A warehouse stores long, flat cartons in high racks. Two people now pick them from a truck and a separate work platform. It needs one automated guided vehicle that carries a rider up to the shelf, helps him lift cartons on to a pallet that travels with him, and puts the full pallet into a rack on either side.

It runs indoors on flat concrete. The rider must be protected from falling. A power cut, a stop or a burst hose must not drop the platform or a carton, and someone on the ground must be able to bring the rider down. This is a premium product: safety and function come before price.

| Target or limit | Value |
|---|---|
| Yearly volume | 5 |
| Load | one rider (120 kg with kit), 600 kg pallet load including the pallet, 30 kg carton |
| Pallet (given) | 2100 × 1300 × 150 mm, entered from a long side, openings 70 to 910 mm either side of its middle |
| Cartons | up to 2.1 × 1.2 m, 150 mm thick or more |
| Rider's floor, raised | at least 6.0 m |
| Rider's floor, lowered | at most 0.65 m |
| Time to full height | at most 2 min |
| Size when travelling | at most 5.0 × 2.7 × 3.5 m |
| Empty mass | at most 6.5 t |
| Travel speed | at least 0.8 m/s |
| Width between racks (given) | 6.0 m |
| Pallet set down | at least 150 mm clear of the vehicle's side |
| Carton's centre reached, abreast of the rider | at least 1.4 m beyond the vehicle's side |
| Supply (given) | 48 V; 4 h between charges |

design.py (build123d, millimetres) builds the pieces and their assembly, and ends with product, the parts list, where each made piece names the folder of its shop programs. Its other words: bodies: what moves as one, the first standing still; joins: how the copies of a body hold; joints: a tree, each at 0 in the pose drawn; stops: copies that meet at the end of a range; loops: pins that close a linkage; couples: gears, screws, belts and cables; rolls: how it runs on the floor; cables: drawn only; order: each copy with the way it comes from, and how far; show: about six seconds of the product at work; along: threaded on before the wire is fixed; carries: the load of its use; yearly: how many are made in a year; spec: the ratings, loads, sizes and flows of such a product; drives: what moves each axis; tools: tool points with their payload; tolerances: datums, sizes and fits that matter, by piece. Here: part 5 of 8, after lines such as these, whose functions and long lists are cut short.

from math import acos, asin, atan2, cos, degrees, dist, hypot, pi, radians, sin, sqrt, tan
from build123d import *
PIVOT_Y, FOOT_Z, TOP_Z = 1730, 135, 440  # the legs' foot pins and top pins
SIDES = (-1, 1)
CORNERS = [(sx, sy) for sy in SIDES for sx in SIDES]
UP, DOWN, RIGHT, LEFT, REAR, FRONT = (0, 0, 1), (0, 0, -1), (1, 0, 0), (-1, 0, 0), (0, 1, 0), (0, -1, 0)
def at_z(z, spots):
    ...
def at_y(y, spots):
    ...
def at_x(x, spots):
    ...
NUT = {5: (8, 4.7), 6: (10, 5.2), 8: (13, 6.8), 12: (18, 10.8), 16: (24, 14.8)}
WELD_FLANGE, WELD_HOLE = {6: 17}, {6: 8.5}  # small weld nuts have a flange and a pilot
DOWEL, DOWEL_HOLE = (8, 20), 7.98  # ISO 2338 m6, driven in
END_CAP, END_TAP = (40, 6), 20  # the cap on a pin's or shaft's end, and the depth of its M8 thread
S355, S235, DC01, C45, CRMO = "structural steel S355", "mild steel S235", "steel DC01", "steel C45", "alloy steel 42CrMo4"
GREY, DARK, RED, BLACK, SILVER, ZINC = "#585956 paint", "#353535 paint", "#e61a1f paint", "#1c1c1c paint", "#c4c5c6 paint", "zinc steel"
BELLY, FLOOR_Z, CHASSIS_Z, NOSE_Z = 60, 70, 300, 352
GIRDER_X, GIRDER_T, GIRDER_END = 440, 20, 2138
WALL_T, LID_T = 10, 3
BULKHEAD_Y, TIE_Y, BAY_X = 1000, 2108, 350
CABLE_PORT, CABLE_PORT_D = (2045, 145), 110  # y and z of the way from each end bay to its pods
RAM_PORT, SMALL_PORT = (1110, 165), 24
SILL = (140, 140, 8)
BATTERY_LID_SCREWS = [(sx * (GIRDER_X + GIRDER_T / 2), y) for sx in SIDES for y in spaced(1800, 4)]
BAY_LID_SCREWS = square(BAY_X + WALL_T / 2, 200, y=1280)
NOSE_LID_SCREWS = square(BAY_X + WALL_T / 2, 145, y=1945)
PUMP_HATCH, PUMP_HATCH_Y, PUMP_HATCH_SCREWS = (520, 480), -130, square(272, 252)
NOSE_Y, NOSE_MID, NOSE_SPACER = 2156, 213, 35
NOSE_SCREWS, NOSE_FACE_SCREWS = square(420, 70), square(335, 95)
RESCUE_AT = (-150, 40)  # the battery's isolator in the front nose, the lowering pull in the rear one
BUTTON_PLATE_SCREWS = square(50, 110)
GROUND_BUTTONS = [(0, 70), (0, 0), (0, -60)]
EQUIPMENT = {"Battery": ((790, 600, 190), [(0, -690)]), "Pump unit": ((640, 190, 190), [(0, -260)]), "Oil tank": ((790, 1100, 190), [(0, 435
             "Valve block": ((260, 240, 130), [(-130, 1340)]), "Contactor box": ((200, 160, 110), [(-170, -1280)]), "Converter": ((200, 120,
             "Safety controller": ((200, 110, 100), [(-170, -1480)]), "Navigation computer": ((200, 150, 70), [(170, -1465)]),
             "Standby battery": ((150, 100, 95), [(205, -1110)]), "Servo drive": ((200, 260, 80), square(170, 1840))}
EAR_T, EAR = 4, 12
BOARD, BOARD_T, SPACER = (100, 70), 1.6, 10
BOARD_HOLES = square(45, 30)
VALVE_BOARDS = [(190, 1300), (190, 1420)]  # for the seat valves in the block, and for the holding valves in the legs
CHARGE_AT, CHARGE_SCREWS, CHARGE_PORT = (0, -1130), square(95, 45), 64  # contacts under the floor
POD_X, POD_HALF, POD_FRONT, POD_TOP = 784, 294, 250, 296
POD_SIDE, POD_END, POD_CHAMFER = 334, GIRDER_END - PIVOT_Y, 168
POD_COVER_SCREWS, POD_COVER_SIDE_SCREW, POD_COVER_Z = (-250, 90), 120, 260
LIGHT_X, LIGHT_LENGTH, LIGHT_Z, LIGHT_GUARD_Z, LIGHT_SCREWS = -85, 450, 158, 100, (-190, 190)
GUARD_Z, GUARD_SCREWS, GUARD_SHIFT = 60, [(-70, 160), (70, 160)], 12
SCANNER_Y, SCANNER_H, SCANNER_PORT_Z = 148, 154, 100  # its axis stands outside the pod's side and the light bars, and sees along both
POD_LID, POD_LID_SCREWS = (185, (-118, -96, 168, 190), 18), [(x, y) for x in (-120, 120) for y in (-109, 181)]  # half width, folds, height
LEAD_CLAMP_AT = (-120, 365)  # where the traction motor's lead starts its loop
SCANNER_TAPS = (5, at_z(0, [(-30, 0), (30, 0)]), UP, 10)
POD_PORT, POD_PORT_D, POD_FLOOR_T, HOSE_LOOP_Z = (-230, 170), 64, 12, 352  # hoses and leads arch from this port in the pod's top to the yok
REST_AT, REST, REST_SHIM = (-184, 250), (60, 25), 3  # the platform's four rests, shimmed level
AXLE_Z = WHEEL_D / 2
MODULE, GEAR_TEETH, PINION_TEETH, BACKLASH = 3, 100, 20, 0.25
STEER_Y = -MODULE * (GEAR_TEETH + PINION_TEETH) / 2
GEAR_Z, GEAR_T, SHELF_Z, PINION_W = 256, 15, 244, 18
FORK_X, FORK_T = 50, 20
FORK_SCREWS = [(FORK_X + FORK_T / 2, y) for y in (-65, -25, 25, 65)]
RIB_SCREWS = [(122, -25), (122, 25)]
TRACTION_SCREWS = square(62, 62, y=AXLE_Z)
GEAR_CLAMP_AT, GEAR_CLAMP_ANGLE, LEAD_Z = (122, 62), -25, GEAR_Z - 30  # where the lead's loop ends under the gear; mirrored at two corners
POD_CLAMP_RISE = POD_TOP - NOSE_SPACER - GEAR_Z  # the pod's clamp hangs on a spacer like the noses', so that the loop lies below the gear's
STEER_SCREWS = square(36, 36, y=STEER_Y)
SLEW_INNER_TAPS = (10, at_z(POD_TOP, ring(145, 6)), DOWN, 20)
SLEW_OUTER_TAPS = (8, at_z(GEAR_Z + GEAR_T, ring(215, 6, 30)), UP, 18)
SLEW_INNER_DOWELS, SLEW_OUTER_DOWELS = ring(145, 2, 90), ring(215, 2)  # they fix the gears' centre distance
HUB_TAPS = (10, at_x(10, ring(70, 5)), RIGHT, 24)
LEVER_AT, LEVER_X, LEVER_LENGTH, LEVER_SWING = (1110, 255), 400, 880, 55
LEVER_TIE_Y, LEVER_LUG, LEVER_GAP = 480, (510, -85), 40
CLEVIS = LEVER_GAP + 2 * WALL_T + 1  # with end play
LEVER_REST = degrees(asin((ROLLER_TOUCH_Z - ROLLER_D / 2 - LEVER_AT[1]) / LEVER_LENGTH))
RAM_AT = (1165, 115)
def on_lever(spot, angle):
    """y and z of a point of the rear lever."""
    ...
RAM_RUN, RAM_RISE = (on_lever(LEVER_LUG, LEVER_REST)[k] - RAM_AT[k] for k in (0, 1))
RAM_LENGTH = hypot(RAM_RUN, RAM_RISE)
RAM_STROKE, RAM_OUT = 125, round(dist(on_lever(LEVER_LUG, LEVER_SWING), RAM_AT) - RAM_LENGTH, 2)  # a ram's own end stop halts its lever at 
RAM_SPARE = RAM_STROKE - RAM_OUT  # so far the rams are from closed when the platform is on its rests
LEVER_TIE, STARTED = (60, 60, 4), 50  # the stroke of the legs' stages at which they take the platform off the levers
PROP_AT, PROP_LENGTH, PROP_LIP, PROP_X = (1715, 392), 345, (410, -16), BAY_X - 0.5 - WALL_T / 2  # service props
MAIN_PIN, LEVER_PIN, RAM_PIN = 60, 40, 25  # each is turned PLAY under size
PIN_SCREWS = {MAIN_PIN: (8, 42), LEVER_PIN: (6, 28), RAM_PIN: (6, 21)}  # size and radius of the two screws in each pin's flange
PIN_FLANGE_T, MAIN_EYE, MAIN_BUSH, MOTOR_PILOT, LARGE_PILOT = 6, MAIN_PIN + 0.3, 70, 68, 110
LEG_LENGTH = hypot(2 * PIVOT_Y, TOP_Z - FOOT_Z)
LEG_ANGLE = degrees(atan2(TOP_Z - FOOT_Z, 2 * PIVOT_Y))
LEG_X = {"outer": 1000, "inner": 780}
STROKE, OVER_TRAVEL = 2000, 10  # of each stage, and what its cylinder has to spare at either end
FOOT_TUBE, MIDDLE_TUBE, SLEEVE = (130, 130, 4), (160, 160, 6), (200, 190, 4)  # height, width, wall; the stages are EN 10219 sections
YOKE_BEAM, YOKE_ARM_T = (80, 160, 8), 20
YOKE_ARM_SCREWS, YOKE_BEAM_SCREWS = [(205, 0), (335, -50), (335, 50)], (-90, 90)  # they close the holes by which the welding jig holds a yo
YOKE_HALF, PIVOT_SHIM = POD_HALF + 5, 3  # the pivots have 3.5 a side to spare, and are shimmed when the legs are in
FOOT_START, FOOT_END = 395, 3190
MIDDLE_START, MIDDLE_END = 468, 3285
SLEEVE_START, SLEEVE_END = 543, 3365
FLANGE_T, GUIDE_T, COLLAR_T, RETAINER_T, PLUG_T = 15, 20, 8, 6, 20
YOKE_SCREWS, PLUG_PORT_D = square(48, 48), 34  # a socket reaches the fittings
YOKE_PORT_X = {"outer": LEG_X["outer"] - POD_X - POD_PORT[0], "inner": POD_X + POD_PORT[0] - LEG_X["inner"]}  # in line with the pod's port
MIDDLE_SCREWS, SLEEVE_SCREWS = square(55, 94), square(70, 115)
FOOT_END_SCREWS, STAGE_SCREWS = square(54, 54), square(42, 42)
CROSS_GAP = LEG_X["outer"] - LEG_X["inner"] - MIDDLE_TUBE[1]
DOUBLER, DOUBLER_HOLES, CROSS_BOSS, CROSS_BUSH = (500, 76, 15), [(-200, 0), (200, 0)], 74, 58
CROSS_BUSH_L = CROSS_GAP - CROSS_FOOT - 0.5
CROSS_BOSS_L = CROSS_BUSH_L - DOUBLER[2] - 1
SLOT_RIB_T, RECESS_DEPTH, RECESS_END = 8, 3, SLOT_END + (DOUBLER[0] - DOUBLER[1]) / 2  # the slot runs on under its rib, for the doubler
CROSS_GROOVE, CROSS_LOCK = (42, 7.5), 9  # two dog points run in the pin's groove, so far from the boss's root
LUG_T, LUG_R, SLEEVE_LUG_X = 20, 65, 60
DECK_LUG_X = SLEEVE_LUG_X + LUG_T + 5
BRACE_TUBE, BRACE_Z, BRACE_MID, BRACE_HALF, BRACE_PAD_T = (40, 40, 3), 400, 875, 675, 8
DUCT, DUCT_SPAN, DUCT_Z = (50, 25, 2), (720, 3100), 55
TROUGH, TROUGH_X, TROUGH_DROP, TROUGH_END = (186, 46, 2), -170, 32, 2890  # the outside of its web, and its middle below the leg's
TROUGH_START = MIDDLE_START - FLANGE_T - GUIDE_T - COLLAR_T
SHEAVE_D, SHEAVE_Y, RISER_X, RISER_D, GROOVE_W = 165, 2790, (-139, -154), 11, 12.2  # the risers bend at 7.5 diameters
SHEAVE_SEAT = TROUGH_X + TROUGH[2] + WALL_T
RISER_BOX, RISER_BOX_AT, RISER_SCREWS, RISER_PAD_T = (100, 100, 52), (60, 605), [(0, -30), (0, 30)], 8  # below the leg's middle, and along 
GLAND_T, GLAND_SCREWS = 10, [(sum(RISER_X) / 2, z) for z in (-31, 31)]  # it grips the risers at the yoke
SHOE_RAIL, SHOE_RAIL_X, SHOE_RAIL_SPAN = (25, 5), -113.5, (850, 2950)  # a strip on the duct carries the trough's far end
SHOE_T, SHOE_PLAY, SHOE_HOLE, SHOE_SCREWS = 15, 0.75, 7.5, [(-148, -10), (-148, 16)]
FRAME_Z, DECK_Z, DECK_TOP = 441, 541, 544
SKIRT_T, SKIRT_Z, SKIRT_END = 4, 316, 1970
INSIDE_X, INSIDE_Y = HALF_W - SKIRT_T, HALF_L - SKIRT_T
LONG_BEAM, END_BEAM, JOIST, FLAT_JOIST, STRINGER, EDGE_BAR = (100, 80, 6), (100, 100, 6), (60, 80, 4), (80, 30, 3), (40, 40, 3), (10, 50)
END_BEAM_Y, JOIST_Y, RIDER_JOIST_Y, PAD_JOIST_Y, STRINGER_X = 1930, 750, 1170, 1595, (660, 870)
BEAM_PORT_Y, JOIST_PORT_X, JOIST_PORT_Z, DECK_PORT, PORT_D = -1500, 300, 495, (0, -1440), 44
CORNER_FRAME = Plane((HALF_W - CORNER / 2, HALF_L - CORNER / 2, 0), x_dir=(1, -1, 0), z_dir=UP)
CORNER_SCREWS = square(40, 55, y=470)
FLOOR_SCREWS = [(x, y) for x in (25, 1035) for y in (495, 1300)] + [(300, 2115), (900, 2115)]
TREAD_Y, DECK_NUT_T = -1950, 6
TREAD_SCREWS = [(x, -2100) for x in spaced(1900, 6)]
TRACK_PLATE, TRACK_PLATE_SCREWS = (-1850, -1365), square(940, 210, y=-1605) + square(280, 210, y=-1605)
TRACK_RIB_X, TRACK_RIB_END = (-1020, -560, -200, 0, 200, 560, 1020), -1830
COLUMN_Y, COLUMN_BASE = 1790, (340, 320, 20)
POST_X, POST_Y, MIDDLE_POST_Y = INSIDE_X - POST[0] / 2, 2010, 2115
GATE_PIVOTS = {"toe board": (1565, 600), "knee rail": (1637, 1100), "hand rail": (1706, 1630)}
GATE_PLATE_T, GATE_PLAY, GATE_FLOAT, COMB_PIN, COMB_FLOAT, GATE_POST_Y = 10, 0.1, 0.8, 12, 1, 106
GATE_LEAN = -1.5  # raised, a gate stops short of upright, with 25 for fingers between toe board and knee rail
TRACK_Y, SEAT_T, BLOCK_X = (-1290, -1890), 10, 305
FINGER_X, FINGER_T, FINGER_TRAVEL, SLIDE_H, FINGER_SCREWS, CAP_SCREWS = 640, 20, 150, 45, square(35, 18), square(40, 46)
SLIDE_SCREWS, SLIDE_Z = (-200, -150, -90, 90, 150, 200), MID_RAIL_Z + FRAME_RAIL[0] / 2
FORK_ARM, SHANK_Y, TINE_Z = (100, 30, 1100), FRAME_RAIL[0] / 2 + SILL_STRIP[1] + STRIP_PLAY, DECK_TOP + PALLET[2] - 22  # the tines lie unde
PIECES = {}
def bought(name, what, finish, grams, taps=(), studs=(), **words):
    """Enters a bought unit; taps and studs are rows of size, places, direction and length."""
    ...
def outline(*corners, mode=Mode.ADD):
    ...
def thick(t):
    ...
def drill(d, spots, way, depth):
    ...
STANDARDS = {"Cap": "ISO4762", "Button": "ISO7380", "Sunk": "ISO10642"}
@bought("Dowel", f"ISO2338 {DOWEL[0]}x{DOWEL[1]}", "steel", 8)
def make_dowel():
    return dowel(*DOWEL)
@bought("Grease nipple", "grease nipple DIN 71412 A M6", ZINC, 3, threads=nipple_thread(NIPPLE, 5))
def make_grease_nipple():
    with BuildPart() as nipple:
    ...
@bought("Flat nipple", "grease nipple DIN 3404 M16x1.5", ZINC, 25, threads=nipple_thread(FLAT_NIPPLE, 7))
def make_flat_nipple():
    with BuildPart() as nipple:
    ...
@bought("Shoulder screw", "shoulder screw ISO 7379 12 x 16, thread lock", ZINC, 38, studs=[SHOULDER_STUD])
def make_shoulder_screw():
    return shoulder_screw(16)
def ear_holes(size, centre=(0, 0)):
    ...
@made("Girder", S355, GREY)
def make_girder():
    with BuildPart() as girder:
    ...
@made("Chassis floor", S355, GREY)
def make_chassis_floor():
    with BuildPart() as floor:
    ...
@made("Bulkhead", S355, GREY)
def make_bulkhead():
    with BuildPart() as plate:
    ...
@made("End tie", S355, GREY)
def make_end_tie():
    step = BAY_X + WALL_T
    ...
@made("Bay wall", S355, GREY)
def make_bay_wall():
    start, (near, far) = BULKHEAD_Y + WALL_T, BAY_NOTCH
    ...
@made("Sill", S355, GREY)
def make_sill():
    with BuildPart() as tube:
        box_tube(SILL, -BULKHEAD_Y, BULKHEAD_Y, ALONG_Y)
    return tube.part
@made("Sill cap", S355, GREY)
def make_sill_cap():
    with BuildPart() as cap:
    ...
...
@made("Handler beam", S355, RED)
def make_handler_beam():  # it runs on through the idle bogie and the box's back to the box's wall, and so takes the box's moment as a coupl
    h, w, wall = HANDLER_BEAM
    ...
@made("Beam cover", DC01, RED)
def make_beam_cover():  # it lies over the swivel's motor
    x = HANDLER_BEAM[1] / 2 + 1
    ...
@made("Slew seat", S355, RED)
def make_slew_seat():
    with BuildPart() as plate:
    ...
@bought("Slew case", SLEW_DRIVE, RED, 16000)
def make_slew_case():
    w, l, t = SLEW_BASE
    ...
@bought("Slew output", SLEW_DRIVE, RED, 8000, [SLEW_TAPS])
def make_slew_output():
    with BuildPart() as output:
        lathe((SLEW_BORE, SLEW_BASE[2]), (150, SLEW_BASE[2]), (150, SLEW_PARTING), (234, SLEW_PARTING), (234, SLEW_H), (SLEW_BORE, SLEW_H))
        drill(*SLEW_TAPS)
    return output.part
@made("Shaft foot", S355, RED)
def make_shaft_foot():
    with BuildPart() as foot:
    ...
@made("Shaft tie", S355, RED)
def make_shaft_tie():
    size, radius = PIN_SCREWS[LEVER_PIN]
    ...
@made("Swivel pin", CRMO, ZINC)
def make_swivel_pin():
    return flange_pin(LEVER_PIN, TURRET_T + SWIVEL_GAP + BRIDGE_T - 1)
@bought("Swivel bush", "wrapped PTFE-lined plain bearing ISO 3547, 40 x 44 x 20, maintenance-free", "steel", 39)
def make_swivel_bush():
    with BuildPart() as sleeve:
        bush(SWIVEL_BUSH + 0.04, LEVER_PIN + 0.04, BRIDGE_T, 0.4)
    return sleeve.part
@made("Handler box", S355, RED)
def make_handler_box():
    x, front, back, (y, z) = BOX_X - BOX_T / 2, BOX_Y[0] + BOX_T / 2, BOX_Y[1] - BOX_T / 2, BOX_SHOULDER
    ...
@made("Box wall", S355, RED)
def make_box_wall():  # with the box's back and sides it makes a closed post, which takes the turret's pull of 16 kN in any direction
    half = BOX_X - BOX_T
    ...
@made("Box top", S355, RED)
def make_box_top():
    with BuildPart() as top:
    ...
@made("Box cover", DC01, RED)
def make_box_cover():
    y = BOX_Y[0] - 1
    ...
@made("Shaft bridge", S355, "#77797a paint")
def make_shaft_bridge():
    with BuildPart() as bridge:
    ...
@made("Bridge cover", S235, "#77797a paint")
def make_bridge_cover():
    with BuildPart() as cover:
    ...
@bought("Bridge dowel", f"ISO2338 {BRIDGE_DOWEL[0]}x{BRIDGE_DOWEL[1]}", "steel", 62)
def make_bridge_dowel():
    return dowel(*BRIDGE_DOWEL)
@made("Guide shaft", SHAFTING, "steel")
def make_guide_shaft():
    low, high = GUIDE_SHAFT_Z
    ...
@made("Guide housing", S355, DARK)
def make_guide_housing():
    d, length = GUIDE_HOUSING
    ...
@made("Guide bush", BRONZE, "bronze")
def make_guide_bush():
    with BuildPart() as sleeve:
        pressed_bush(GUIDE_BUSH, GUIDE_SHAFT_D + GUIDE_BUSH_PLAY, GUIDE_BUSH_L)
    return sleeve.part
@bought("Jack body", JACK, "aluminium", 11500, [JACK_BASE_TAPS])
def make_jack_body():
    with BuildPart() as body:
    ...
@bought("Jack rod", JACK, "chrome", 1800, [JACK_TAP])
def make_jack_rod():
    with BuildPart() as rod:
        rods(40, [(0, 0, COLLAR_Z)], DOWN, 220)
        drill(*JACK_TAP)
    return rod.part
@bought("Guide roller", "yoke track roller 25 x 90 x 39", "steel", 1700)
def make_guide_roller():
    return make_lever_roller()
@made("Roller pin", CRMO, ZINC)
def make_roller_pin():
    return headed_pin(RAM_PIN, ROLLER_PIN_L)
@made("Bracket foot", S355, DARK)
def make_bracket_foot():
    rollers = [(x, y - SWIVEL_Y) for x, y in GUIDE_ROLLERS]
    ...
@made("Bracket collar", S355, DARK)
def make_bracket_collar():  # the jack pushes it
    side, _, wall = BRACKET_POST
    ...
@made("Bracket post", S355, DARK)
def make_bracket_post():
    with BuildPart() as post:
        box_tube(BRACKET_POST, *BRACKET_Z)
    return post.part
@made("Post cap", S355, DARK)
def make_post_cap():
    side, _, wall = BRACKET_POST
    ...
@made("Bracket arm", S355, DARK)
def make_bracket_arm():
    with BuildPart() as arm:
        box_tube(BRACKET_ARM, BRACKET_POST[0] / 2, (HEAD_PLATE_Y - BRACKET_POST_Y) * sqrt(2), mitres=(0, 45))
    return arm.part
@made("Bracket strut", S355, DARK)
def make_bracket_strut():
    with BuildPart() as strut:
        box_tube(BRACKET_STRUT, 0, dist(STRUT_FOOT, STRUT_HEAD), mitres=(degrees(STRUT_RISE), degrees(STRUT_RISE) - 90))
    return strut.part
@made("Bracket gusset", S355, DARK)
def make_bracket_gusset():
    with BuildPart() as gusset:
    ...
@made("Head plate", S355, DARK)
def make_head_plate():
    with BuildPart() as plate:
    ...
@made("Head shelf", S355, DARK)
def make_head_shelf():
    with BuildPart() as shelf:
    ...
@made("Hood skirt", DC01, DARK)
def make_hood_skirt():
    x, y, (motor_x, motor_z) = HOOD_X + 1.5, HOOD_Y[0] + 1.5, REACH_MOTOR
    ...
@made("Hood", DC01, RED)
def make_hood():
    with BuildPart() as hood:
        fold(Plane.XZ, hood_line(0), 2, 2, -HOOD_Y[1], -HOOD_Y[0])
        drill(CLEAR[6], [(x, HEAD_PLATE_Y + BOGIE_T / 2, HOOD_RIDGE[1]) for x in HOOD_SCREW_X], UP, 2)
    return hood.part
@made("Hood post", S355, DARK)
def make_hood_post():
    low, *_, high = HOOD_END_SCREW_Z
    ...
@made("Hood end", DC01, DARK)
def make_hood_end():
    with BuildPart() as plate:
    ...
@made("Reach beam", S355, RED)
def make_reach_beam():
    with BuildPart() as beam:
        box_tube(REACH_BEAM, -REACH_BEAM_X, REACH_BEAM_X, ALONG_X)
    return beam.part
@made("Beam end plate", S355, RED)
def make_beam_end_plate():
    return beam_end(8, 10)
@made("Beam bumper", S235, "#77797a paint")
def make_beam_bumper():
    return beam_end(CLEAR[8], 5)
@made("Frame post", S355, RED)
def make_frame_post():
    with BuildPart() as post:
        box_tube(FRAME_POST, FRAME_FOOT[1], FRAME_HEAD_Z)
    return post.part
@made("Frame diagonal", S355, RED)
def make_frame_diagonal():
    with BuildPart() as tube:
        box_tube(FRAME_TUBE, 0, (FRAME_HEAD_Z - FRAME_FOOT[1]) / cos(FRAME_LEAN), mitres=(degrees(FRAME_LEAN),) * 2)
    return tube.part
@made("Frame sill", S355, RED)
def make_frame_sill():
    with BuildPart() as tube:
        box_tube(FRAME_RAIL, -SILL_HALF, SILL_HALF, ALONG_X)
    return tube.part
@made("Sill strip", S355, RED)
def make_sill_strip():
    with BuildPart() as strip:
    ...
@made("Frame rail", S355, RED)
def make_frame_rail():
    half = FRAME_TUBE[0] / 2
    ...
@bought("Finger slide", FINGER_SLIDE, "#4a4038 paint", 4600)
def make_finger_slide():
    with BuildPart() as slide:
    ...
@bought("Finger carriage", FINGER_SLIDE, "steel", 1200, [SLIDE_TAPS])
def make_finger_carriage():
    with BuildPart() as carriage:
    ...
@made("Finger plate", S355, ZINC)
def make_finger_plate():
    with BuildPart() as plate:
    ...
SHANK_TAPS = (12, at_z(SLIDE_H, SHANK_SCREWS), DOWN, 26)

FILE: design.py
@bought("Fork arm", "forged bolt-on fork arm ISO 2330, 100 x 30 x 1100, 400 kg at 750", SILVER, 33000, [SHANK_TAPS])
def make_fork_arm():
    (w, t, length), top = FORK_ARM, TINE_Z - SLIDE_Z
    face, tip = SHANK_Y + t, SHANK_Y + t + length
    with BuildPart() as fork:
        with BuildSketch(Plane.YZ):
            outline((SHANK_Y, SLIDE_H), (SHANK_Y, top - t), (tip - length / 2, top - t), (tip, top - 10), (tip - 12, top), (face, top), (face, SLIDE_H))
            for corner, r in (((SHANK_Y, top - t), t + 10), ((face, top), 20)):
                fillet(vertices().sort_by_distance((*corner, 0))[0], r)
        thick(w)
        drill(*SHANK_TAPS)
    return fork.part


# ---------------------------------------------------------------- Assembly

PLACES, BODIES, JOINS = {}, {"chassis": []}, []


def shift(x=0, y=0, z=0):
    return Location((x, y, z))


def facing(origin, z, x=None):
    return Location(Plane(origin, x_dir=x, z_dir=z))


def lying(z, sx=1, sy=1):
    """A plate sketched in x and y, with its middle at z; a sign of -1 turns it over."""
    return facing((0, 0, z), (0, 0, sx * sy), (sx, 0, 0))


def lengthwise(x, sy=1):
    """A plate sketched in y and z."""
    return facing((x, 0, 0), (sy, 0, 0), (0, sy, 0))


def crosswise(y, sx=1):
    """A plate sketched in x and z."""
    return facing((0, y, 0), (0, -sx, 0), (sx, 0, 0))


class Bench:
    """A stage of the assembly. It takes copies in their order, placed in its frame, for the body at hand."""

    def __init__(self, name, body, frame=Location()):
        self.name, self.body, self.frame, self.steps = name, body, frame, []

    def copy(self, piece, place, body=None):
        PLACES.setdefault(piece, []).append(self.frame * place)
        name = f"{piece}-{len(PLACES[piece])}"
        BODIES.setdefault(body or self.body, []).append(name)
        return name

    def point(self, spot):
        return [round(v, 4) for v in (self.frame * shift(*spot)).position]

    def way(self, way):
        return [round(v, 7) for v in ((self.frame * shift(*way)).position - self.frame.position).normalized()]

    def step(self, names, way, travel, then=()):
        """The way in, told from the seat outwards: one move, and then others."""
        moves = [[round(v * Vector(move).length, 4) for v in self.way(move)] for move in (Vector(way).normalized() * travel, *then)]
        self.steps.append({"put": names, **({} if not self.steps else {"path": moves} if then else {"from": self.way(way), "travel": travel})})

    def put(self, piece, place=Location(), way=UP, travel=300, body=None, then=(), **joins):
        name = self.copy(piece, place, body)
        self.step([name], way, travel, then)
        for how, others in joins.items():
            JOINS.extend([name, other, how] for other in ([others] if isinstance(others, str) else others))
        return name

    def unit(self, parts, way=UP, travel=300, then=()):
        """The parts of one bought unit, as (piece, place, body)."""
        names = [self.copy(*part) for part in parts]
        self.step(names, way, travel, then)
        return names

    def screws(self, kind, d, length, spots, way=UP, body=None, travel=0, then=()):
        piece = f"{kind} screw M{d}x{length}, thread lock"
        PIECES[piece] = {"bought": f"{STANDARDS[kind]} M{d}x{length}", "finish": ZINC}
        return self.unit([(piece, facing(spot, way), body) for spot in spots], way, travel or length + 2, then)

    def nuts(self, d, spots, way, weld=None, travel=20, then=()):
        """Nuts that stand on a face: welded to the copy named, or screwed on."""
        piece = f"Weld nut M{d}" if weld else f"Nut M{d}, thread lock"
        PIECES[piece] = {"bought": f"ISO4032 M{d}", "finish": "steel" if weld else ZINC}
        if weld and d in WELD_FLANGE:
            bought(piece, f"flanged weld nut M{d}", "steel", d - 2, [(d, [(0, 0, -2)], UP, NUT[d][1] + 2)], material=S235)
        names = self.unit([(piece, facing(spot, way), None) for spot in spots], way, travel, then)
        JOINS.extend([weld, name, "weld"] for name in names if weld)

    def grommets(self, hole, wall, spots, way, into):
        piece = f"Grommet {hole}x{wall}"
        PIECES[piece] = {"bought": f"rubber cable bushing for a {hole} hole, {wall} long", "finish": "black rubber", "material": "EPDM rubber", "grams": round(hole * (wall + 8) / 130)}
        names = self.unit([(piece, facing(spot, way), None) for spot in spots], way, wall + 6)
        JOINS.extend([name, into, "snap"] for name in names)

    def end_cap(self, spot, way, body=None, travel=24):
        """Keeps a pin in its eyes, or clamps a keyed hub to its shaft's shoulder."""
        self.put("End cap", facing(spot, way), way, travel, body)
        self.screws("Sunk", 8, 20, [Vector(spot) + Vector(way) * END_CAP[1]], way, body, travel)

    def take(self, other, way=UP, travel=300, then=()):
        self.steps.append({"group": other.name, "steps": other.steps})
        self.step(["@" + other.name], way, travel, then)


JOINTS, LOOPS, COUPLES, DRIVES, STOPS = [], [], [], [], []


def joint(name, kind, on, moves, bench, at, axis, **words):
    JOINTS.append({"name": name, "type": kind, "on": on, "moves": moves, "at": bench.point(at), "axis": bench.way(axis), **words})


def loop(first, second, bench, at):
    LOOPS.append({"between": [first, second], "at": bench.point(at), "axis": list(RIGHT)})


def drive(name, by, rated, peak, speed):
    DRIVES.append({"joint": name, "by": by[:2], "rated": rated, "peak": peak, "speed": speed, "brake": True})


line = Bench("vehicle", "chassis")


END = {-1: "front", 1: "rear"}
HAND = {-1: "right", 1: "left"}  # as the rider faces forward


def pod_frame(sx, sy):
    return shift(sx * POD_X, sy * PIVOT_Y)


def in_pod(sx, sy, spots):
    return [(sx * (POD_X + x), sy * (PIVOT_Y + y), z) for x, y, z in spots]


def pin_with_screws(bench, piece, d, seat, way, length, then=(), nipple=None):
    """A flanged pin that goes in along way, its two screws, and the grease nipple in its tip: the piece, and the pin's length."""
    back = tuple(-v for v in way)
    pin = Bench(f"{piece} {len(PLACES.get(piece, ())) + 1}".lower(), bench.body, bench.frame) if nipple else bench
    pin.put(piece, facing(seat, way, REAR), back, length + 5, then=then)
    if nipple:
        pin.put(nipple[0], facing(Vector(seat) + Vector(way) * nipple[1], way), way, 20)
        bench.take(pin, back, length + 25, then)
    size, radius = PIN_SCREWS[d]
    bench.screws("Button", size, 2 * size, [Vector(seat) + Vector(back) * PIN_FLANGE_T + Vector(REAR) * side * radius for side in SIDES], back, travel=length)


def clevis_pin(bench, middle, side):
    x, y, z = middle
    bench.put("Clevis pin", facing((x - side * CLEVIS / 2, y, z), (side, 0, 0)), (-side, 0, 0), 80)
    bench.end_cap((x + side * CLEVIS / 2, y, z), (side, 0, 0))


def buttons(bench, plate, spots, t):
    """The stop button and two push buttons in a plate that lies about z = 0."""
    bench.put(plate)
    for piece, (x, y) in zip(("Stop button", "Push button", "Push button"), spots):
        bench.put(piece, shift(x, y, t / 2), UP, 50)
        bench.put("Button nut", shift(x, y, -t / 2), DOWN, 50)


def coil_board(bench, place):
    """A board on its four spacers; place is on the face that carries them."""
    frame, bench.frame = bench.frame, bench.frame * place
    bench.unit([("Board spacer", shift(x, y), None) for x, y in BOARD_HOLES], UP, 20)
    bench.put("Coil driver board", shift(z=SPACER), UP, 40)
    bench.screws("Cap", 3, 6, at_z(SPACER + BOARD_T, BOARD_HOLES))
    bench.frame = frame


# The chassis is one MAG weldment, bored and painted after welding
floor = line.put("Chassis floor", lying((BELLY + FLOOR_Z) / 2))

girders = {sx: line.put("Girder", lengthwise(sx * (GIRDER_X + GIRDER_T / 2)), (sx, 0, 0), weld=floor) for sx in SIDES}
bay_walls, pod_tops, pod_rims = {}, {}, {}
for sy in SIDES:
    bulkhead = line.put("Bulkhead", crosswise(sy * (BULKHEAD_Y + WALL_T / 2)), weld=[floor, *girders.values()])
    tie = line.put("End tie", crosswise(sy * (TIE_Y + WALL_T / 2)), weld=[floor, *girders.values()])
    for sx in SIDES:
        bay_walls[sx, sy] = line.put("Bay wall", lengthwise(sx * (BAY_X + WALL_T / 2), sy), weld=[floor, bulkhead, tie])
for sx in SIDES:
    x, z = sx * (GIRDER_X + GIRDER_T + SILL[1] / 2), BELLY + SILL[0] / 2
    sill = line.put("Sill", shift(x, 0, z), (sx, 0, 0), weld=girders[sx])
    for sy in SIDES:
        line.put("Sill cap", shift(x, 0, z) * crosswise(sy * (BULKHEAD_Y + 3)), (0, sy, 0), 100, weld=sill)
for sx, sy in CORNERS:
    pod, turn = Bench(f"{END[sy]} {HAND[sx]} pod", "chassis", pod_frame(sx, sy)), Rot(0, 0, 0 if sy > 0 else 180)
    wall = pod.put("Pod wall", turn)
    pod.put("Steering shelf", lying(SHELF_Z + WALL_T / 2, sx, sy), weld=wall)
    top = pod_tops[sx, sy] = pod.put("Pod top", lying(POD_TOP + WALL_T / 2, sx, sy), weld=wall)
    pod.put("Rest post", shift(sx * REST_AT[0], sy * REST_AT[1]), weld=top)
    rim = pod_rims[sx, sy] = pod.put("Pod rim right" if sx == sy else "Pod rim left", turn, DOWN, weld=top)
    bottom = pod.put("Pod floor", lying(BELLY - POD_FLOOR_T / 2, sx, sy), DOWN, weld=[wall, rim])
    line.take(pod, (sx, 0, 0))
    JOINS += [[plate, girders[sx], "weld"] for plate in (rim, top, bottom)]
line.grommets(CHARGE_PORT, FLOOR_Z - BELLY, [(*CHARGE_AT, FLOOR_Z)], UP, floor)
for sx, sy in CORNERS:
    line.grommets(CABLE_PORT_D, GIRDER_T, [(sx * GIRDER_X, sy * CABLE_PORT[0], CABLE_PORT[1])], (-sx, 0, 0), girders[sx])
    for d, (y, z) in ((CABLE_PORT_D, CABLE_PORT), (SMALL_PORT, RAM_PORT)):
        line.grommets(d, WALL_T, [(sx * BAY_X, sy * y, z)], (-sx, 0, 0), bay_walls[sx, sy])
    line.grommets(POD_PORT_D, WALL_T, in_pod(sx, sy, [(*POD_PORT, POD_TOP + WALL_T)]), UP, pod_tops[sx, sy])

# Starter levers push the platform through the first half metre, where the flat legs have no purchase.
# Their rollers lie under its frame from the start, and push it to the end of the rams' stroke, while oil fills the legs. Coming down, it pushes them back
LEVERS = {}


def lifted(stroke):
    """The legs at this stroke, and the rams where the rollers then bear on the platform."""
    rise = sqrt((LEG_LENGTH + 2 * stroke) ** 2 - (2 * PIVOT_Y) ** 2) - (TOP_Z - FOOT_Z)
    swing = min(LEVER_SWING, degrees(asin(min(1, sin(radians(LEVER_REST)) + rise / LEVER_LENGTH))))
    return {"lift": stroke, **{f"{end} starter": round(dist(on_lever(LEVER_LUG, swing), RAM_AT) - RAM_LENGTH, 2) for end in END.values()}}


for sy in SIDES:
    body, turn = f"{END[sy]} lever", Rot(0, 0, 0 if sy > 0 else 180)
    lever = Bench(body, body, turn * Location((0, *LEVER_AT), (LEVER_REST, 0, 0)))
    tie, arms = lever.put("Lever tie", shift(y=LEVER_TIE_Y)), []
    for side in SIDES:
        x, out = side * LEVER_X, (side, 0, 0)
        inner = lever.put("Lever cheek", lengthwise(x - side * (LEVER_GAP + WALL_T) / 2), out, weld=tie)
        spine = lever.put("Lever spine", shift(x, 0, 34), out, weld=inner)
        outer = lever.put("Lever cheek", lengthwise(x + side * (LEVER_GAP + WALL_T) / 2), out, weld=spine)
        boss = lever.put("Lever boss", facing((x, 0, 0), RIGHT), out, 100, weld=[inner, outer])
        arms.append((side, boss))
    for k, (side, boss) in enumerate(arms):
        x, out, ram = side * LEVER_X, (side, 0, 0), f"{END[sy]} ram {k + 1}"
        lever.put("Lever bush", facing((x, 0, 0), RIGHT), out, 100, press=boss)
        roller = lever.put("Lever roller", facing((x, LEVER_LENGTH, 0), RIGHT), REAR, 100)
        clevis_pin(lever, (x, LEVER_LENGTH, 0), side)
        place = lever.frame.inverse() * turn * Location((x, *RAM_AT), (degrees(atan2(RAM_RISE, RAM_RUN)), 0, 0))
        parts = lever.unit([("Ram barrel", place, f"{ram} barrel"), ("Ram rod", place, f"{ram} rod")], DOWN, 100)
        clevis_pin(lever, (x, *LEVER_LUG), side)
        name, on_ram = ram if k else f"{END[sy]} starter", Bench(ram, ram, lever.frame * place)
        joint(f"{ram} foot", "hinge", "chassis", f"{ram} barrel", on_ram, (0, 0, 0), RIGHT)
        joint(name, "slide", f"{ram} barrel", f"{ram} rod", on_ram, (0, 0, 0), REAR, **({} if k else {"range": [round(-RAM_SPARE, 2), RAM_OUT], "after": {"lift": STARTED}}))
        loop(f"{ram} rod", body, lever, (x, *LEVER_LUG))
        if not k:
            drive(name, parts, 2 * 68000, 2 * 77000, 20)  # one ram is named for both, which are fed in parallel
            LEVERS[sy] = {"tie": tie, "roller": roller}
    joint(body, "hinge", "chassis", body, lever, (0, 0, 0), RIGHT)
    line.take(lever)
    for sx in SIDES:
        for piece, d, (y, z) in (("Lever pin", LEVER_PIN, LEVER_AT), ("Ram pin", RAM_PIN, RAM_AT)):
            pin_with_screws(line, piece, d, (sx * BAY_X, sy * y, z), (sx, 0, 0), 110, nipple=("Grease nipple", GIRDER_X + GIRDER_T - BAY_X) if d == LEVER_PIN else None)

# A prop swings up until its lip lies on the rounded corner of the raised lever's tie; it catches from 51 to 56.5 degrees of the lever, or 13 mm of the ram
corner_r = 2 * LEVER_TIE[2]
y, z = on_lever((LEVER_TIE_Y + LEVER_TIE[0] / 2 - corner_r, corner_r - LEVER_TIE[1] / 2), LEVER_SWING)
PROP_SWING = round(degrees(atan2(z - PROP_AT[1], y - PROP_AT[0]) - asin((PROP_LIP[1] + corner_r) / dist((y, z), PROP_AT))) - 0.01, 2)

for piece, (size, places) in EQUIPMENT.items():
    for place in places:
        line.put(piece, shift(*place, FLOOR_Z))
        line.screws("Cap", 8, 12, at_z(FLOOR_Z + EAR_T, ear_holes(size, place)))
for place in VALVE_BOARDS:
    coil_board(line, shift(*place, FLOOR_Z))
line.put("Charging contacts", shift(*CHARGE_AT, BELLY), DOWN, 30)
line.screws("Cap", 8, 20, [(CHARGE_AT[0] + x, CHARGE_AT[1] + y, BELLY - 10) for x, y in CHARGE_SCREWS], DOWN)
line.put("Battery lid", lying(CHASSIS_Z + LID_T / 2))
line.screws("Button", 6, 12, at_z(CHASSIS_Z + LID_T, BATTERY_LID_SCREWS))
line.put("Pump hatch", shift(0, PUMP_HATCH_Y, CHASSIS_Z + LID_T + 1))
line.screws("Button", 4, 8, [(x, PUMP_HATCH_Y + y, CHASSIS_Z + LID_T + 2) for x, y in PUMP_HATCH_SCREWS])
for sy in SIDES:
    out, turn, lids = (0, sy, 0), Rot(0, 0, 0 if sy > 0 else 180), []
    for piece, z, screws in (("Bay lid", CHASSIS_Z, BAY_LID_SCREWS), ("Nose lid", NOSE_Z, NOSE_LID_SCREWS)):
        lids.append(line.put(piece, lying(z + LID_T / 2, 1, sy)))
        line.screws("Button", 5, 12, [(x, sy * y, z + LID_T) for x, y in screws])
    body = f"{END[sy]} prop"
    prop = Bench(body, body, turn * shift(0, *PROP_AT))
    tie = prop.put("Prop tie", shift(y=PROP_LENGTH - 120))
    arm, _ = [prop.put("Prop arm", lengthwise(side * PROP_X), (side, 0, 0), weld=tie) for side in SIDES]
    line.take(prop)
    line.frame, line.body = prop.frame, body
    for side in SIDES:
        pin_with_screws(line, "Prop pin", RAM_PIN, (side * (PROP_X - WALL_T / 2), 0, 0), (side, 0, 0), 60)
    line.frame, line.body = Location(), "chassis"
    joint(body, "hinge", "chassis", body, prop, (0, 0, 0), RIGHT, range=[0, PROP_SWING], holds_by="hand", after=lifted(400))
    STOPS += [{"joint": body, "at": 0, "between": [arm, lids[1]]}, {"joint": body, "at": PROP_SWING, "between": [arm, LEVERS[sy]["tie"]]}]
    line.unit([("Nose spacer", facing((x, sy * (TIE_Y + WALL_T), NOSE_MID + z), out), None) for x, z in NOSE_FACE_SCREWS], out, 20)
    nose = Bench(f"{END[sy]} nose", "chassis", turn * shift(z=NOSE_MID))
    nose.nuts(6, at_y(NOSE_Y - LID_T, BUTTON_PLATE_SCREWS), FRONT, nose.put("Nose panel"))
    inside, outside = at_y(NOSE_Y - LID_T, [RESCUE_AT]) + at_y(NOSE_Y, [RESCUE_AT])
    if sy < 0:
        nose.put("Isolator", facing(inside, REAR, RIGHT), FRONT, 50)
        nose.put("Button nut", facing(outside, FRONT), REAR, 50)
        nose.put("Isolator knob", facing(inside, REAR), REAR, 50)
    else:
        nose.put("Lowering pull", facing(outside, REAR), REAR, 80)
        nose.put("Button nut", facing(inside, REAR), FRONT, 80)
    line.take(nose, out)
    line.screws("Button", 6, 12, [(x, sy * y, NOSE_MID + z) for y, spots in ((TIE_Y + WALL_T + LID_T, NOSE_SCREWS), (NOSE_Y, NOSE_FACE_SCREWS)) for x, z in spots], out)
    station = Bench(f"{END[sy]} buttons", "chassis", shift(z=NOSE_MID) * crosswise(sy * (NOSE_Y + 1), -sy))
    buttons(station, "Button plate", GROUND_BUTTONS, 2)
    line.take(station, out, 100)
    line.screws("Button", 6, 12, [(x, sy * (NOSE_Y + 2), NOSE_MID + z) for x, z in BUTTON_PLATE_SCREWS], out)

WHEELS = []


def finish_pod(sx, sy):
    """Wheel module, covers, lights and scanner, once the leg's foot is pinned."""
    name, out, turn = f"{END[sy]} {HAND[sx]}", (0, sy, 0), Rot(0, 0, 0 if sy > 0 else 180)
    swivel, frame, motor_face = f"{name} swivel", pod_frame(sx, sy) * turn, FORK_X + FORK_T + 12
    hand, hanger = sx * sy, Bench(f"{name} lead clamp", "chassis", shift(*in_pod(sx, sy, [(*LEAD_CLAMP_AT, POD_CLAMP_RISE)])[0]))
    hanger.put("Lead clamp")
    hanger.put("Nose spacer", shift(z=GEAR_Z), UP, 20)
    line.take(hanger, DOWN, 100, then=[(-sx * LEAD_CLAMP_AT[0], -sy * LEAD_CLAMP_AT[1], 0), (0, 0, -300)])
    line.screws("Cap", 6, 20, in_pod(sx, sy, [(*LEAD_CLAMP_AT, POD_TOP + WALL_T)]))
    module = Bench(f"{name} wheel module", swivel, frame)
    fork = module.put("Wheel fork", lengthwise(FORK_X + FORK_T / 2))
    for _, y in RIB_SCREWS:
        module.put("Fork rib", crosswise(y), RIGHT, weld=fork)
    gear = module.put("Steering gear", shift(z=GEAR_Z))
    module.screws("Sunk", 10, 35, at_z(GEAR_Z + GEAR_T, FORK_SCREWS + RIB_SCREWS))
    for spot in at_z(GEAR_Z + GEAR_T - DOWEL[1] / 2, SLEW_OUTER_DOWELS):
        module.put("Dowel", shift(*spot), UP, 20, press=gear)
    module.unit([("Slewing ring outer", Location(), None), ("Slewing ring inner", Location(), "chassis")])
    module.screws("Cap", 8, 30, [(x, y, GEAR_Z) for x, y, _ in SLEW_OUTER_TAPS[1]], DOWN)
    clamp_at = GEAR_CLAMP_AT[0], hand * GEAR_CLAMP_AT[1]
    module.put("Lead clamp", shift(*clamp_at) * Rot(0, 0, hand * GEAR_CLAMP_ANGLE), DOWN, 100)
    module.screws("Cap", 6, 25, [(*clamp_at, GEAR_Z + GEAR_T)])
    traction = module.unit([("Traction motor", shift(z=AXLE_Z) * Rot(-90 * hand, 0, 0), None), ("Traction hub", shift(z=AXLE_Z), f"{name} wheel")], RIGHT)
    module.screws("Cap", 10, 30, at_x(motor_face, TRACTION_SCREWS), RIGHT)
    wheel = module.put("Wheel", shift(z=AXLE_Z) * lengthwise(0), LEFT, body=f"{name} wheel")
    module.screws("Cap", 10, 30, [(-5, y, AXLE_Z + z) for _, y, z in HUB_TAPS[1]], LEFT, f"{name} wheel")
    line.take(module, DOWN, 1, then=[(0, sy * 26, 0), (0, 0, -400)])
    for spot in in_pod(sx, sy, at_z(POD_TOP - DOWEL[1] / 2, SLEW_INNER_DOWELS)):
        line.put("Dowel", shift(*spot), UP, 30, press=pod_tops[sx, sy])
    line.screws("Cap", 10, 25, in_pod(sx, sy, [(x, y, POD_TOP + WALL_T) for x, y, _ in SLEW_INNER_TAPS[1]]))
    line.put("Pod lid", pod_frame(sx, sy) * turn * shift(z=POD_TOP + WALL_T), UP, 1, then=[(sx * 600, 0, 0)])
    line.screws("Button", 5, 12, in_pod(sx, sy, at_z(POD_TOP + WALL_T + 2, POD_LID_SCREWS)))
    steer, mesh = Bench(f"{name} steering drive", f"{name} pinion", frame * shift(0, STEER_Y, SHELF_Z)), Rot(0, 0, 180 / PINION_TEETH)
    steering = steer.unit([("Steering motor", Location(), "chassis"), ("Steering shaft", mesh, None)])
    pinion = steer.put("Steering pinion", shift(z=11) * mesh, UP, 50)
    steer.end_cap((0, 0, 11 + PINION_W), UP)
    line.take(steer, DOWN)
    line.screws("Cap", 6, 20, in_pod(sx, sy, at_z(SHELF_Z - 10, STEER_SCREWS)), DOWN)
    joint(f"{name} steering", "hinge", "chassis", swivel, module, (0, 0, POD_TOP - 12), UP, range=[-10, 190])
    joint(f"{name} pinion", "hinge", "chassis", f"{name} pinion", steer, (0, 0, 0), UP)
    joint(f"{name} wheel", "hinge", swivel, f"{name} wheel", module, (FORK_X, 0, AXLE_Z), (sy, 0, 0))
    COUPLES.append({"follows": f"{name} pinion", "drive": f"{name} steering", "ratio": -GEAR_TEETH / PINION_TEETH, "between": [pinion, gear]})
    drive(f"{name} steering", steering, 400, 560, 30)
    drive(f"{name} wheel", traction, 220, 480, 460)
    WHEELS.append([f"{name} wheel", wheel])

    line.put("Pod cover", pod_frame(sx, sy) * lying(POD_COVER_Z, sx, sy), (sx, sy, 0), 100)
    line.screws("Button", 6, 12, in_pod(sx, sy, [(x, POD_END + 2, POD_COVER_Z) for x in POD_COVER_SCREWS]), out)
    line.screws("Button", 6, 12, in_pod(sx, sy, [(POD_SIDE + 2, POD_COVER_SIDE_SCREW, POD_COVER_Z)]), (sx, 0, 0))
    for piece, z, screw_z, seat, kind, length in (("Light guard", 0, LIGHT_GUARD_Z, 3, "Button", 12), ("Light bar", LIGHT_Z, LIGHT_Z, 12, "Cap", 20)):
        line.put(piece, shift(*in_pod(sx, sy, [(LIGHT_X, POD_END, z)])[0]) * turn, out, 100)
        line.screws(kind, 6, length, in_pod(sx, sy, [(LIGHT_X + x, POD_END + seat, screw_z) for x in LIGHT_SCREWS]), out)
    corner = Bench(f"{name} guard", "chassis", facing(in_pod(sx, sy, [CHAMFER_FRAME.origin])[0], UP, (sy, -sx, 0)))
    bracket = corner.put("Scanner bracket")
    corner.put("Scanner guard", weld=bracket)
    if sx == sy:
        corner.put("Safety scanner", shift(0, SCANNER_Y, GUARD_Z + 4))
        corner.screws("Button", 5, 12, [(x, SCANNER_Y, GUARD_Z) for x, _, _ in SCANNER_TAPS[1]], DOWN)
        corner.put("Scanner cap")
    line.take(corner, (sx, sy, 0), 100)
    if sx == sy:
        line.grommets(SMALL_PORT, WALL_T, [corner.point((0, -WALL_T, SCANNER_PORT_Z))], (-sx, -sy, 0), pod_rims[sx, sy])
    line.screws("Cap", 8, 16 if sx == sy else 12, [corner.point(spot) for spot in at_y(7 if sx == sy else 4, GUARD_SCREWS)], (sx, sy, 0))
    for piece, z in (("Rest shim", REST_SHIM / 2), ("Deck rest", REST_SHIM)):
        line.put(piece, shift(*in_pod(sx, sy, [(*REST_AT, REST_POST_TOP + z)])[0]), UP, 50)


# Each leg has three stages. The pairs are pinned together at their middle stages, so with equal strokes they form a true scissor
def leg_frame(pair, sx):
    turn = 1 if pair == "outer" else -1
    return Rot(0, 0, 90 - 90 * turn) * Location((turn * sx * LEG_X[pair], -PIVOT_Y, FOOT_Z), (LEG_ANGLE, 0, 0)) * Rot(0, 90 + 90 * sx, 0)


scissor, LEGS, CYLINDERS = Bench("scissor", "outer sleeves"), {}, {}
for sx in SIDES:
    crossed = Bench(f"{HAND[sx]} legs", "chassis")
    for pair in ("inner", "outer"):
        name, frame, sleeves = f"{pair} {HAND[sx]}", leg_frame(pair, sx), f"{pair} sleeves"
        foot = Bench(f"{name} foot stage", f"{name} foot", frame)
        tube = foot.put("Foot tube")
        foot.put("Foot plug", crosswise(FOOT_START + PLUG_T / 2), FRONT, weld=tube)
        foot.put("Foot end plate", crosswise(FOOT_END + FLANGE_T / 2), REAR, weld=tube)
        foot.put("Foot end guide", crosswise(FOOT_END + FLANGE_T + GUIDE_T / 2), REAR)
        foot.put("Foot end retainer", crosswise(FOOT_END + FLANGE_T + GUIDE_T + RETAINER_T / 2), REAR)
        foot.screws("Cap", 8, 40, at_y(FOOT_END + FLANGE_T + GUIDE_T + RETAINER_T, FOOT_END_SCREWS), REAR)
        CYLINDERS[name] = foot.unit([("Lift barrel", Location(), None), ("Lift stage", Location(), f"{name} middle"), ("Lift rod", Location(), sleeves)], REAR, 3000)
        foot.screws("Cap", 16, 45, [(0, FOOT_START, 0)], FRONT)
        foot.put("Holding valve", facing(HOLDING_TAP[1][0], FRONT, RIGHT), FRONT, 50)
        leg = LEGS[pair, sx] = Bench(f"{name} leg", f"{name} middle", frame)
        tube, side = leg.put("Middle tube"), MIDDLE_TUBE[1] / 2
        leg.put("Middle flange", crosswise(MIDDLE_START - FLANGE_T / 2), FRONT, weld=tube)
        leg.put("Middle end plate", crosswise(MIDDLE_END + FLANGE_T / 2), REAR, weld=tube)
        crossing = Bench(f"{name} doubler", leg.body, frame)
        doubler = crossing.put("Cross doubler", shift(y=LEG_LENGTH / 2) * lengthwise(side + DOUBLER[2] / 2))
        at_cross = lambda out: facing((side + DOUBLER[2] + out, LEG_LENGTH / 2, 0), RIGHT, UP)
        if pair == "outer":
            crossing.put("Cross pin", at_cross(-DOUBLER[2]), RIGHT, weld=doubler)
        else:
            boss = crossing.put("Cross boss", at_cross(CROSS_BOSS_L / 2), RIGHT, weld=doubler)
        leg.take(crossing, RIGHT)
        JOINS.append([doubler, tube, "weld"])
        if pair == "inner":
            leg.put("Cross bush", at_cross(CROSS_BUSH_L / 2 - DOUBLER[2]), RIGHT, press=[boss, doubler])
            leg.put("Grease nipple", at_cross(CROSS_LOCK) * facing((0, CROSS_BOSS / 2, 0), REAR), FRONT, 20)
        leg.take(foot, FRONT, 3000)
        leg.put("Middle guide", crosswise(MIDDLE_START - FLANGE_T - GUIDE_T / 2), FRONT)
        leg.put("Middle collar", crosswise(MIDDLE_START - FLANGE_T - GUIDE_T - COLLAR_T / 2), FRONT)
        leg.screws("Cap", 8, 40, at_y(TROUGH_START, [(x, z) for x, z in MIDDLE_SCREWS if x > 0 or pair == "outer"]), FRONT)
        leg.put("Sleeve collar", crosswise(SLEEVE_START - FLANGE_T - GUIDE_T - COLLAR_T / 2), REAR, 3000, sleeves)
        leg.put("Sleeve guide", crosswise(SLEEVE_START - FLANGE_T - GUIDE_T / 2), REAR, 3000, sleeves)
        leg.put("Middle end guide", crosswise(MIDDLE_END + FLANGE_T + GUIDE_T / 2), REAR)
        leg.put("Middle end retainer", crosswise(MIDDLE_END + FLANGE_T + GUIDE_T + RETAINER_T / 2), REAR)
        leg.screws("Cap", 8, 55, at_y(MIDDLE_END + FLANGE_T + GUIDE_T + RETAINER_T, STAGE_SCREWS), REAR)
        crossed.take(leg, (sx, 0, 0))
    crossed.frame = leg_frame("inner", sx) * shift(MIDDLE_TUBE[1] / 2 + DOUBLER[2] + CROSS_LOCK, LEG_LENGTH / 2)
    for way in (UP, DOWN):
        crossed.put("Cross lock", facing(Vector(way) * (CROSS_BOSS / 2 + 0.5), way), way, 20, f"inner {HAND[sx]} middle")
    scissor.take(crossed, (sx, 0, 0))

for pair, sy in (("inner", -1), ("outer", 1)):  # sy: the end of the platform that this pair carries
    body, run = f"{pair} sleeves", brace_run(pair)
    frame, lugs = Bench(body, body), []
    hub = frame.put("Brace hub", shift(0, sy * BRACE_MID, BRACE_Z - BRACE_TUBE[1] / 2 - 2))
    braces = {(sx, k): frame.put(f"{pair.title()} brace", facing((0, sy * BRACE_MID, BRACE_Z), (sx * run, k * BRACE_HALF, 0), (-sx * BRACE_HALF, k * run, 0)), weld=hub) for sx, k in CORNERS}
    frame.put("Brace hub", shift(0, sy * BRACE_MID, BRACE_Z + BRACE_TUBE[1] / 2 + 2), weld=braces.values())
    for sx in SIDES:
        sleeve = Bench(f"{pair} {HAND[sx]} sleeve", body, leg_frame(pair, sx))
        slotted = sleeve.put("Sleeve slotted half")
        halves = [slotted, sleeve.put("Sleeve plain half", Rot(0, 180, 0), LEFT, weld=slotted)]
        sleeve.put("Slot rib", lengthwise((SLEEVE[1] + SLOT_RIB_T) / 2), RIGHT, weld=slotted)
        sleeve.put("Sleeve flange", crosswise(SLEEVE_START - FLANGE_T / 2), FRONT, weld=halves)
        end = sleeve.put("Sleeve end plate", crosswise(SLEEVE_END + PLUG_T / 2), REAR, weld=halves)
        for side in SIDES:
            place = shift(y=LEG_LENGTH) * lengthwise(side * SLEEVE_LUG_X)
            lugs.append((sleeve.frame * place, sleeve.put("Sleeve lug", place, REAR, weld=end)))
        if pair == "inner":
            place = shift(-(SLEEVE[1] + DUCT[1]) / 2, 0, sx * DUCT_Z)
            duct = sleeve.put("Cable duct", place, LEFT, weld=halves[1])
            sleeve.put("Shoe rail", shift(z=-sx * (SHOE_RAIL_FOOT + SHOE_RAIL[0] / 2)) * lengthwise(SHOE_RAIL_X), LEFT, weld=duct)
            box_seat = facing((-SLEEVE[1] / 2 - RISER_PAD_T, RISER_BOX_AT[1], sx * RISER_BOX_AT[0]), LEFT, UP)
            sleeve.put("Riser pad", box_seat * shift(z=-RISER_PAD_T / 2), LEFT, weld=halves[1])
            sleeve.put("Riser box", box_seat, LEFT)
            sleeve.screws("Cap", 6, 20, [(box_seat * shift(*spot, 13)).position for spot in RISER_SCREWS], LEFT, travel=60)
            for y, way in zip(DUCT_SPAN, (FRONT, REAR)):
                sleeve.put("Duct bush", place * facing((0, y, 0), way, RIGHT), way, 15, press=duct)
        pads = [frame.put("Brace pad", shift(0, sy * BRACE_MID + k * BRACE_HALF, BRACE_Z - 5) * lengthwise(sx * (run + BRACE_PAD_T / 2)), (sx, 0, 0), weld=braces[sx, k]) for k in SIDES]
        frame.take(sleeve, (sx, 0, 0))
        JOINS += [[pad, halves[pair == "inner"], "weld"] for pad in pads]
    for k, (place, lug) in enumerate(lugs):
        frame.put("Main bush", place, (1 if place.position.X > sum(p.position.X for p, _ in lugs[k // 2 * 2:][:2]) / 2 else -1, 0, 0), 40, press=lug)
    scissor.take(frame, LEGS[pair, -1].way(REAR), 3000)
    for sx in SIDES:
        scissor.frame = leg_frame(pair, sx)
        scissor.screws("Cap", 8, 40, at_y(SLEEVE_START - FLANGE_T - GUIDE_T - COLLAR_T, SLEEVE_SCREWS), FRONT, body)
        scissor.screws("Cap", 16, 45, [(0, SLEEVE_END + PLUG_T, 0)], REAR, body)
    scissor.frame = Location()

for sx in SIDES:
    name, scissor.frame = f"{HAND[sx]} riser sheave", leg_frame("inner", sx)
    trough, web = Bench(f"{HAND[sx]} trough", f"inner {HAND[sx]} middle", scissor.frame), shift(TROUGH_X, 0, sx * TROUGH_DROP)
    channel, axle = trough.put("Riser trough", web), facing((SHEAVE_SEAT, SHEAVE_Y, sx * TROUGH_DROP), RIGHT)
    across = lambda y: facing((0, y, 0), (0, sx, 0), RIGHT)
    trough.put("Trough foot", across(TROUGH_START - COLLAR_T / 2), FRONT, weld=channel)
    trough.put("Trough end", across(TROUGH_END + COLLAR_T / 2), REAR, weld=channel)
    trough.put("Sheave pad", axle * shift(z=-WALL_T / 2), RIGHT, weld=channel)
    trough.put("Riser sheave", axle, RIGHT, 100, name)
    trough.put("Shoulder screw", axle, RIGHT, 100)
    scissor.take(trough, LEFT, 42, then=[(0, 0, sx * 400)])
    scissor.screws("Cap", 8, 55, at_y(TROUGH_START - COLLAR_T, [(x, z) for x, z in MIDDLE_SCREWS if x < 0]), FRONT, trough.body)
    scissor.put("Trough shoe", across(TROUGH_END + COLLAR_T + SHOE_T / 2), REAR, 70, trough.body, [(-200, 0, 0)])
    shoe_face, shoe_screws = TROUGH_END + COLLAR_T + SHOE_T, [(x, -sx * z) for x, z in SHOE_SCREWS]
    scissor.unit([("Shoe washer", facing(spot, REAR), trough.body) for spot in at_y(shoe_face, shoe_screws)], REAR, 10)
    scissor.screws("Cap", 6, 25, at_y(shoe_face + WIDE_WASHER[2], shoe_screws), REAR, trough.body)
    joint(name, "hinge", trough.body, name, trough, axle.position, RIGHT)

for (pair, sx), leg in LEGS.items():
    name, middle = f"{pair} {HAND[sx]}", abs(LEG_X[pair] - POD_X)
    yoke = Bench(f"{name} yoke", f"{name} foot", leg.frame)
    beam = yoke.put(f"{pair.title()} yoke beam", shift(y=FOOT_START - YOKE_BEAM[0] / 2))
    arms = {side: yoke.put("Yoke arm", lengthwise(middle + side * (YOKE_HALF + YOKE_ARM_T / 2)), (side, 0, 0), weld=beam) for side in SIDES}
    for side, arm in arms.items():
        yoke.put("Main bush", lengthwise(middle + side * (YOKE_HALF + YOKE_ARM_T / 2)), (side, 0, 0), 40, press=arm)
    yoke.grommets(PORT_D, YOKE_BEAM[2], [(YOKE_PORT_X[pair], FOOT_START - YOKE_BEAM[0] / 2, -sx * YOKE_BEAM[1] / 2)], (0, 0, -sx), beam)
    out = -1 if pair == "outer" else 1
    yoke.screws("Button", 8, 16, at_x(middle + out * (YOKE_HALF + YOKE_ARM_T), YOKE_ARM_SCREWS), (out, 0, 0))
    yoke.screws("Button", 6, 12, [(middle + x, FOOT_START - YOKE_BEAM[0] / 2, -sx * YOKE_BEAM[1] / 2) for x in YOKE_BEAM_SCREWS], (0, 0, -sx))
    if pair == "inner":
        yoke.put("Riser gland", crosswise(FOOT_START + GLAND_T / 2), REAR, 30)
        yoke.screws("Button", 6, 16, at_y(FOOT_START + GLAND_T, GLAND_SCREWS), REAR)
    scissor.frame = leg.frame
    scissor.take(yoke, FRONT, 100)
    scissor.screws("Cap", 12, 25, at_y(FOOT_START - YOKE_BEAM[2], YOKE_SCREWS), FRONT, f"{name} foot")
line.take(scissor, UP, 600)
for sx, sy in CORNERS:
    for side in SIDES:
        piece, out = "Short foot pin" if side == sx else "Long foot pin", (side, 0, 0)
        line.put("Pivot shim", facing((sx * POD_X + side * (POD_HALF + PIVOT_SHIM / 2), sy * PIVOT_Y, FOOT_Z), out), UP, 140, then=[(0, -sy * 120, 0), (sx * 200, 0, 0)] if side == sx else [(0, 0, 350)])
        pin_with_screws(line, piece, MAIN_PIN, (sx * POD_X + side * (POD_HALF - WALL_T), sy * PIVOT_Y, FOOT_Z), out, 240, [(0, 0, -300)], ("Grease nipple", FOOT_PINS[piece]))
    finish_pod(sx, sy)
for sx, sy in CORNERS:
    for side in SIDES:
        x = sx * LEG_X["outer" if sy > 0 else "inner"] + side * (DECK_LUG_X - LUG_T / 2 - PIVOT_SHIM / 2)
        line.put("Pivot shim", facing((x, sy * PIVOT_Y, TOP_Z), RIGHT), UP, 100, "platform")

CROSSING = (0, LEG_LENGTH / 2, 0)
for pair in LEG_X:
    right, left, sleeves = LEGS[pair, -1], LEGS[pair, 1], f"{pair} sleeves"
    joint(f"{pair} pivot", "hinge", "chassis", f"{pair} right foot", right, (0, 0, 0), RIGHT)
    joint("lift" if pair == "outer" else "inner first stage", "slide", f"{pair} right foot", f"{pair} right middle", right, CROSSING, REAR, **({"range": [0, STROKE]} if pair == "outer" else {}))
    joint(f"{pair} second stage", "slide", f"{pair} right middle", sleeves, right, CROSSING, REAR)
    joint(f"{pair} left second stage", "slide", sleeves, f"{pair} left middle", left, CROSSING, FRONT)
    joint(f"{pair} left first stage", "slide", f"{pair} left middle", f"{pair} left foot", left, CROSSING, FRONT)
    loop(f"{pair} left foot", "chassis", left, (0, 0, 0))
for sx in SIDES:
    loop(f"inner {HAND[sx]} middle", f"outer {HAND[sx]} middle", LEGS["outer", sx], (MIDDLE_TUBE[1] / 2 + CROSS_GAP / 2, LEG_LENGTH / 2, 0))
joint("top pivot", "hinge", "outer sleeves", "platform", line, (0, PIVOT_Y, TOP_Z), RIGHT)
loop("inner sleeves", "platform", line, (0, -PIVOT_Y, TOP_Z))
# Inside each cylinder trapped oil drives the rod with the stage. The crossed legs have a second freedom, a shift of the deck along the vehicle, which only
# equal strokes take away: each cylinder's own flow valve keeps it within 2 of the others, by its position sensor, and at rest its holding valve locks it
COUPLES += [{"follows": "outer second stage", "drive": "lift", "ratio": 1, "between": CYLINDERS["outer right"][:0:-1], "unit": True},
            {"follows": "inner first stage", "drive": "lift", "ratio": 1, "between": [CYLINDERS[f"{pair} right"][1] for pair in ("inner", "outer")], "unit": True}]
drive("lift", CYLINDERS["outer right"], 4 * 172000, 4 * 196000, 30)  # at 220 bar and at the relief valve's 250; one cylinder is named for all four


def along(path, k, z, sx=1):
    (x0, y0), (x1, y1) = path[k:k + 2]
    return facing((sx * x0, y0, z), (sx * (x1 - x0), y1 - y0, 0), (sx * (y0 - y1), x1 - x0, 0))


def corner_frame(sx):
    return facing((sx * CORNER_FRAME.origin.X, -CORNER_FRAME.origin.Y, 0), UP, (-1, -sx, 0))


def raised(sx, part):
    """The frame of a gate's arm as it stands upright."""
    return Location((sx * (POST_X + GATE_FLOAT), *GATE_PIVOTS[part]), (-GATE_LEAN, 0, 0))


def outward(sx):
    return Rot(0, 0, 90 - 90 * sx)

# The platform and its guard are one weldment
platform, beam_z, joist_z, deck_z = Bench("platform", "platform"), (FRAME_Z + DECK_Z) / 2, DECK_Z - JOIST[1] / 2, (DECK_Z + DECK_TOP) / 2
end_beams = {1: platform.put("End beam", shift(0, END_BEAM_Y + END_BEAM[0] / 2, beam_z))}
long_beams = {sx: platform.put("Long beam", shift(sx * LEVER_X, 0, beam_z), weld=end_beams[1]) for sx in SIDES}
end_beams[-1] = platform.put("End beam", shift(0, -END_BEAM_Y - END_BEAM[0] / 2, beam_z), weld=long_beams.values())
inner_joists = {y: platform.put("Inner joist", shift(0, y, joist_z), weld=long_beams.values()) for y in (TRACK_Y[0], -JOIST_Y, 0, JOIST_Y, RIDER_JOIST_Y, PAD_JOIST_Y)}
under_deck = [*inner_joists.items(), (COLUMN_Y, platform.put("Column pad", shift(0, COLUMN_Y, DECK_Z - 10), weld=[inner_joists[PAD_JOIST_Y], end_beams[1], *long_beams.values()]))]
runners = list(long_beams.values())
for sx in SIDES:
    runners.append(platform.put("Edge bar", lengthwise(sx * (INSIDE_X - EDGE_BAR[0] / 2)), weld=end_beams.values()))
    for piece, y, z in (("Flat joist", TRACK_Y[0], DECK_Z - FLAT_JOIST[1] / 2), *(("Outer joist", y, joist_z) for y in (-JOIST_Y, 0, JOIST_Y))):
        joist = platform.put(piece, shift(0, y, z) * outward(sx), weld=[long_beams[sx], runners[-1]])
        under_deck.append((y, joist))
    under_deck += [(RIDER_JOIST_Y, platform.put("Stringer", shift(sx * x, 0, DECK_Z - STRINGER[0] / 2), weld=[joist, end_beams[1]])) for x in STRINGER_X]
for sx, sy in CORNERS:
    for side in SIDES:
        under_deck.append((sy * PIVOT_Y, platform.put("Deck lug", lengthwise(sx * LEG_X["outer" if sy > 0 else "inner"] + side * DECK_LUG_X, sy), weld=end_beams[sy])))
# The deck is welded to all that lies under it: it ties the top pins together against the legs' thrust
middle_deck = platform.put("Middle deck", lying(deck_z), weld=runners + [name for y, name in under_deck if abs(y) <= JOIST_Y])
decks = {sy: platform.put(f"{END[sy].title()} deck", lying(deck_z), weld=[end_beams[sy], middle_deck, *runners] + [name for y, name in under_deck if sy * y >= JOIST_Y]) for sy in SIDES}
for x in TRACK_RIB_X:
    platform.put("Track rib", lengthwise(x), DOWN, weld=[end_beams[-1], decks[-1]])
for x, y in [(side * x, y) for x, y in FLOOR_SCREWS for side in SIDES] + TREAD_SCREWS + TRACK_PLATE_SCREWS:
    platform.put("Deck nut plate", shift(x, y, DECK_Z - DECK_NUT_T / 2), DOWN, weld=middle_deck if abs(y) < JOIST_Y else decks[1 if y > 0 else -1])
for sy in SIDES:
    skirt = Bench(f"{END[sy]} skirt", "platform")
    sheet = skirt.put(f"{END[sy].title()} skirt", outward(sy))
    for sx in SIDES if sy < 0 else ():
        skirt.frame = corner_frame(sx)
        skirt.nuts(6, at_y(-SKIRT_T, CORNER_SCREWS), FRONT, sheet)
    platform.take(skirt, (0, sy, 0))
    JOINS.append([sheet, end_beams[sy], "weld"])
middle_post, corner_rails = platform.put("Middle post", shift(y=MIDDLE_POST_Y), weld=decks[1]), []
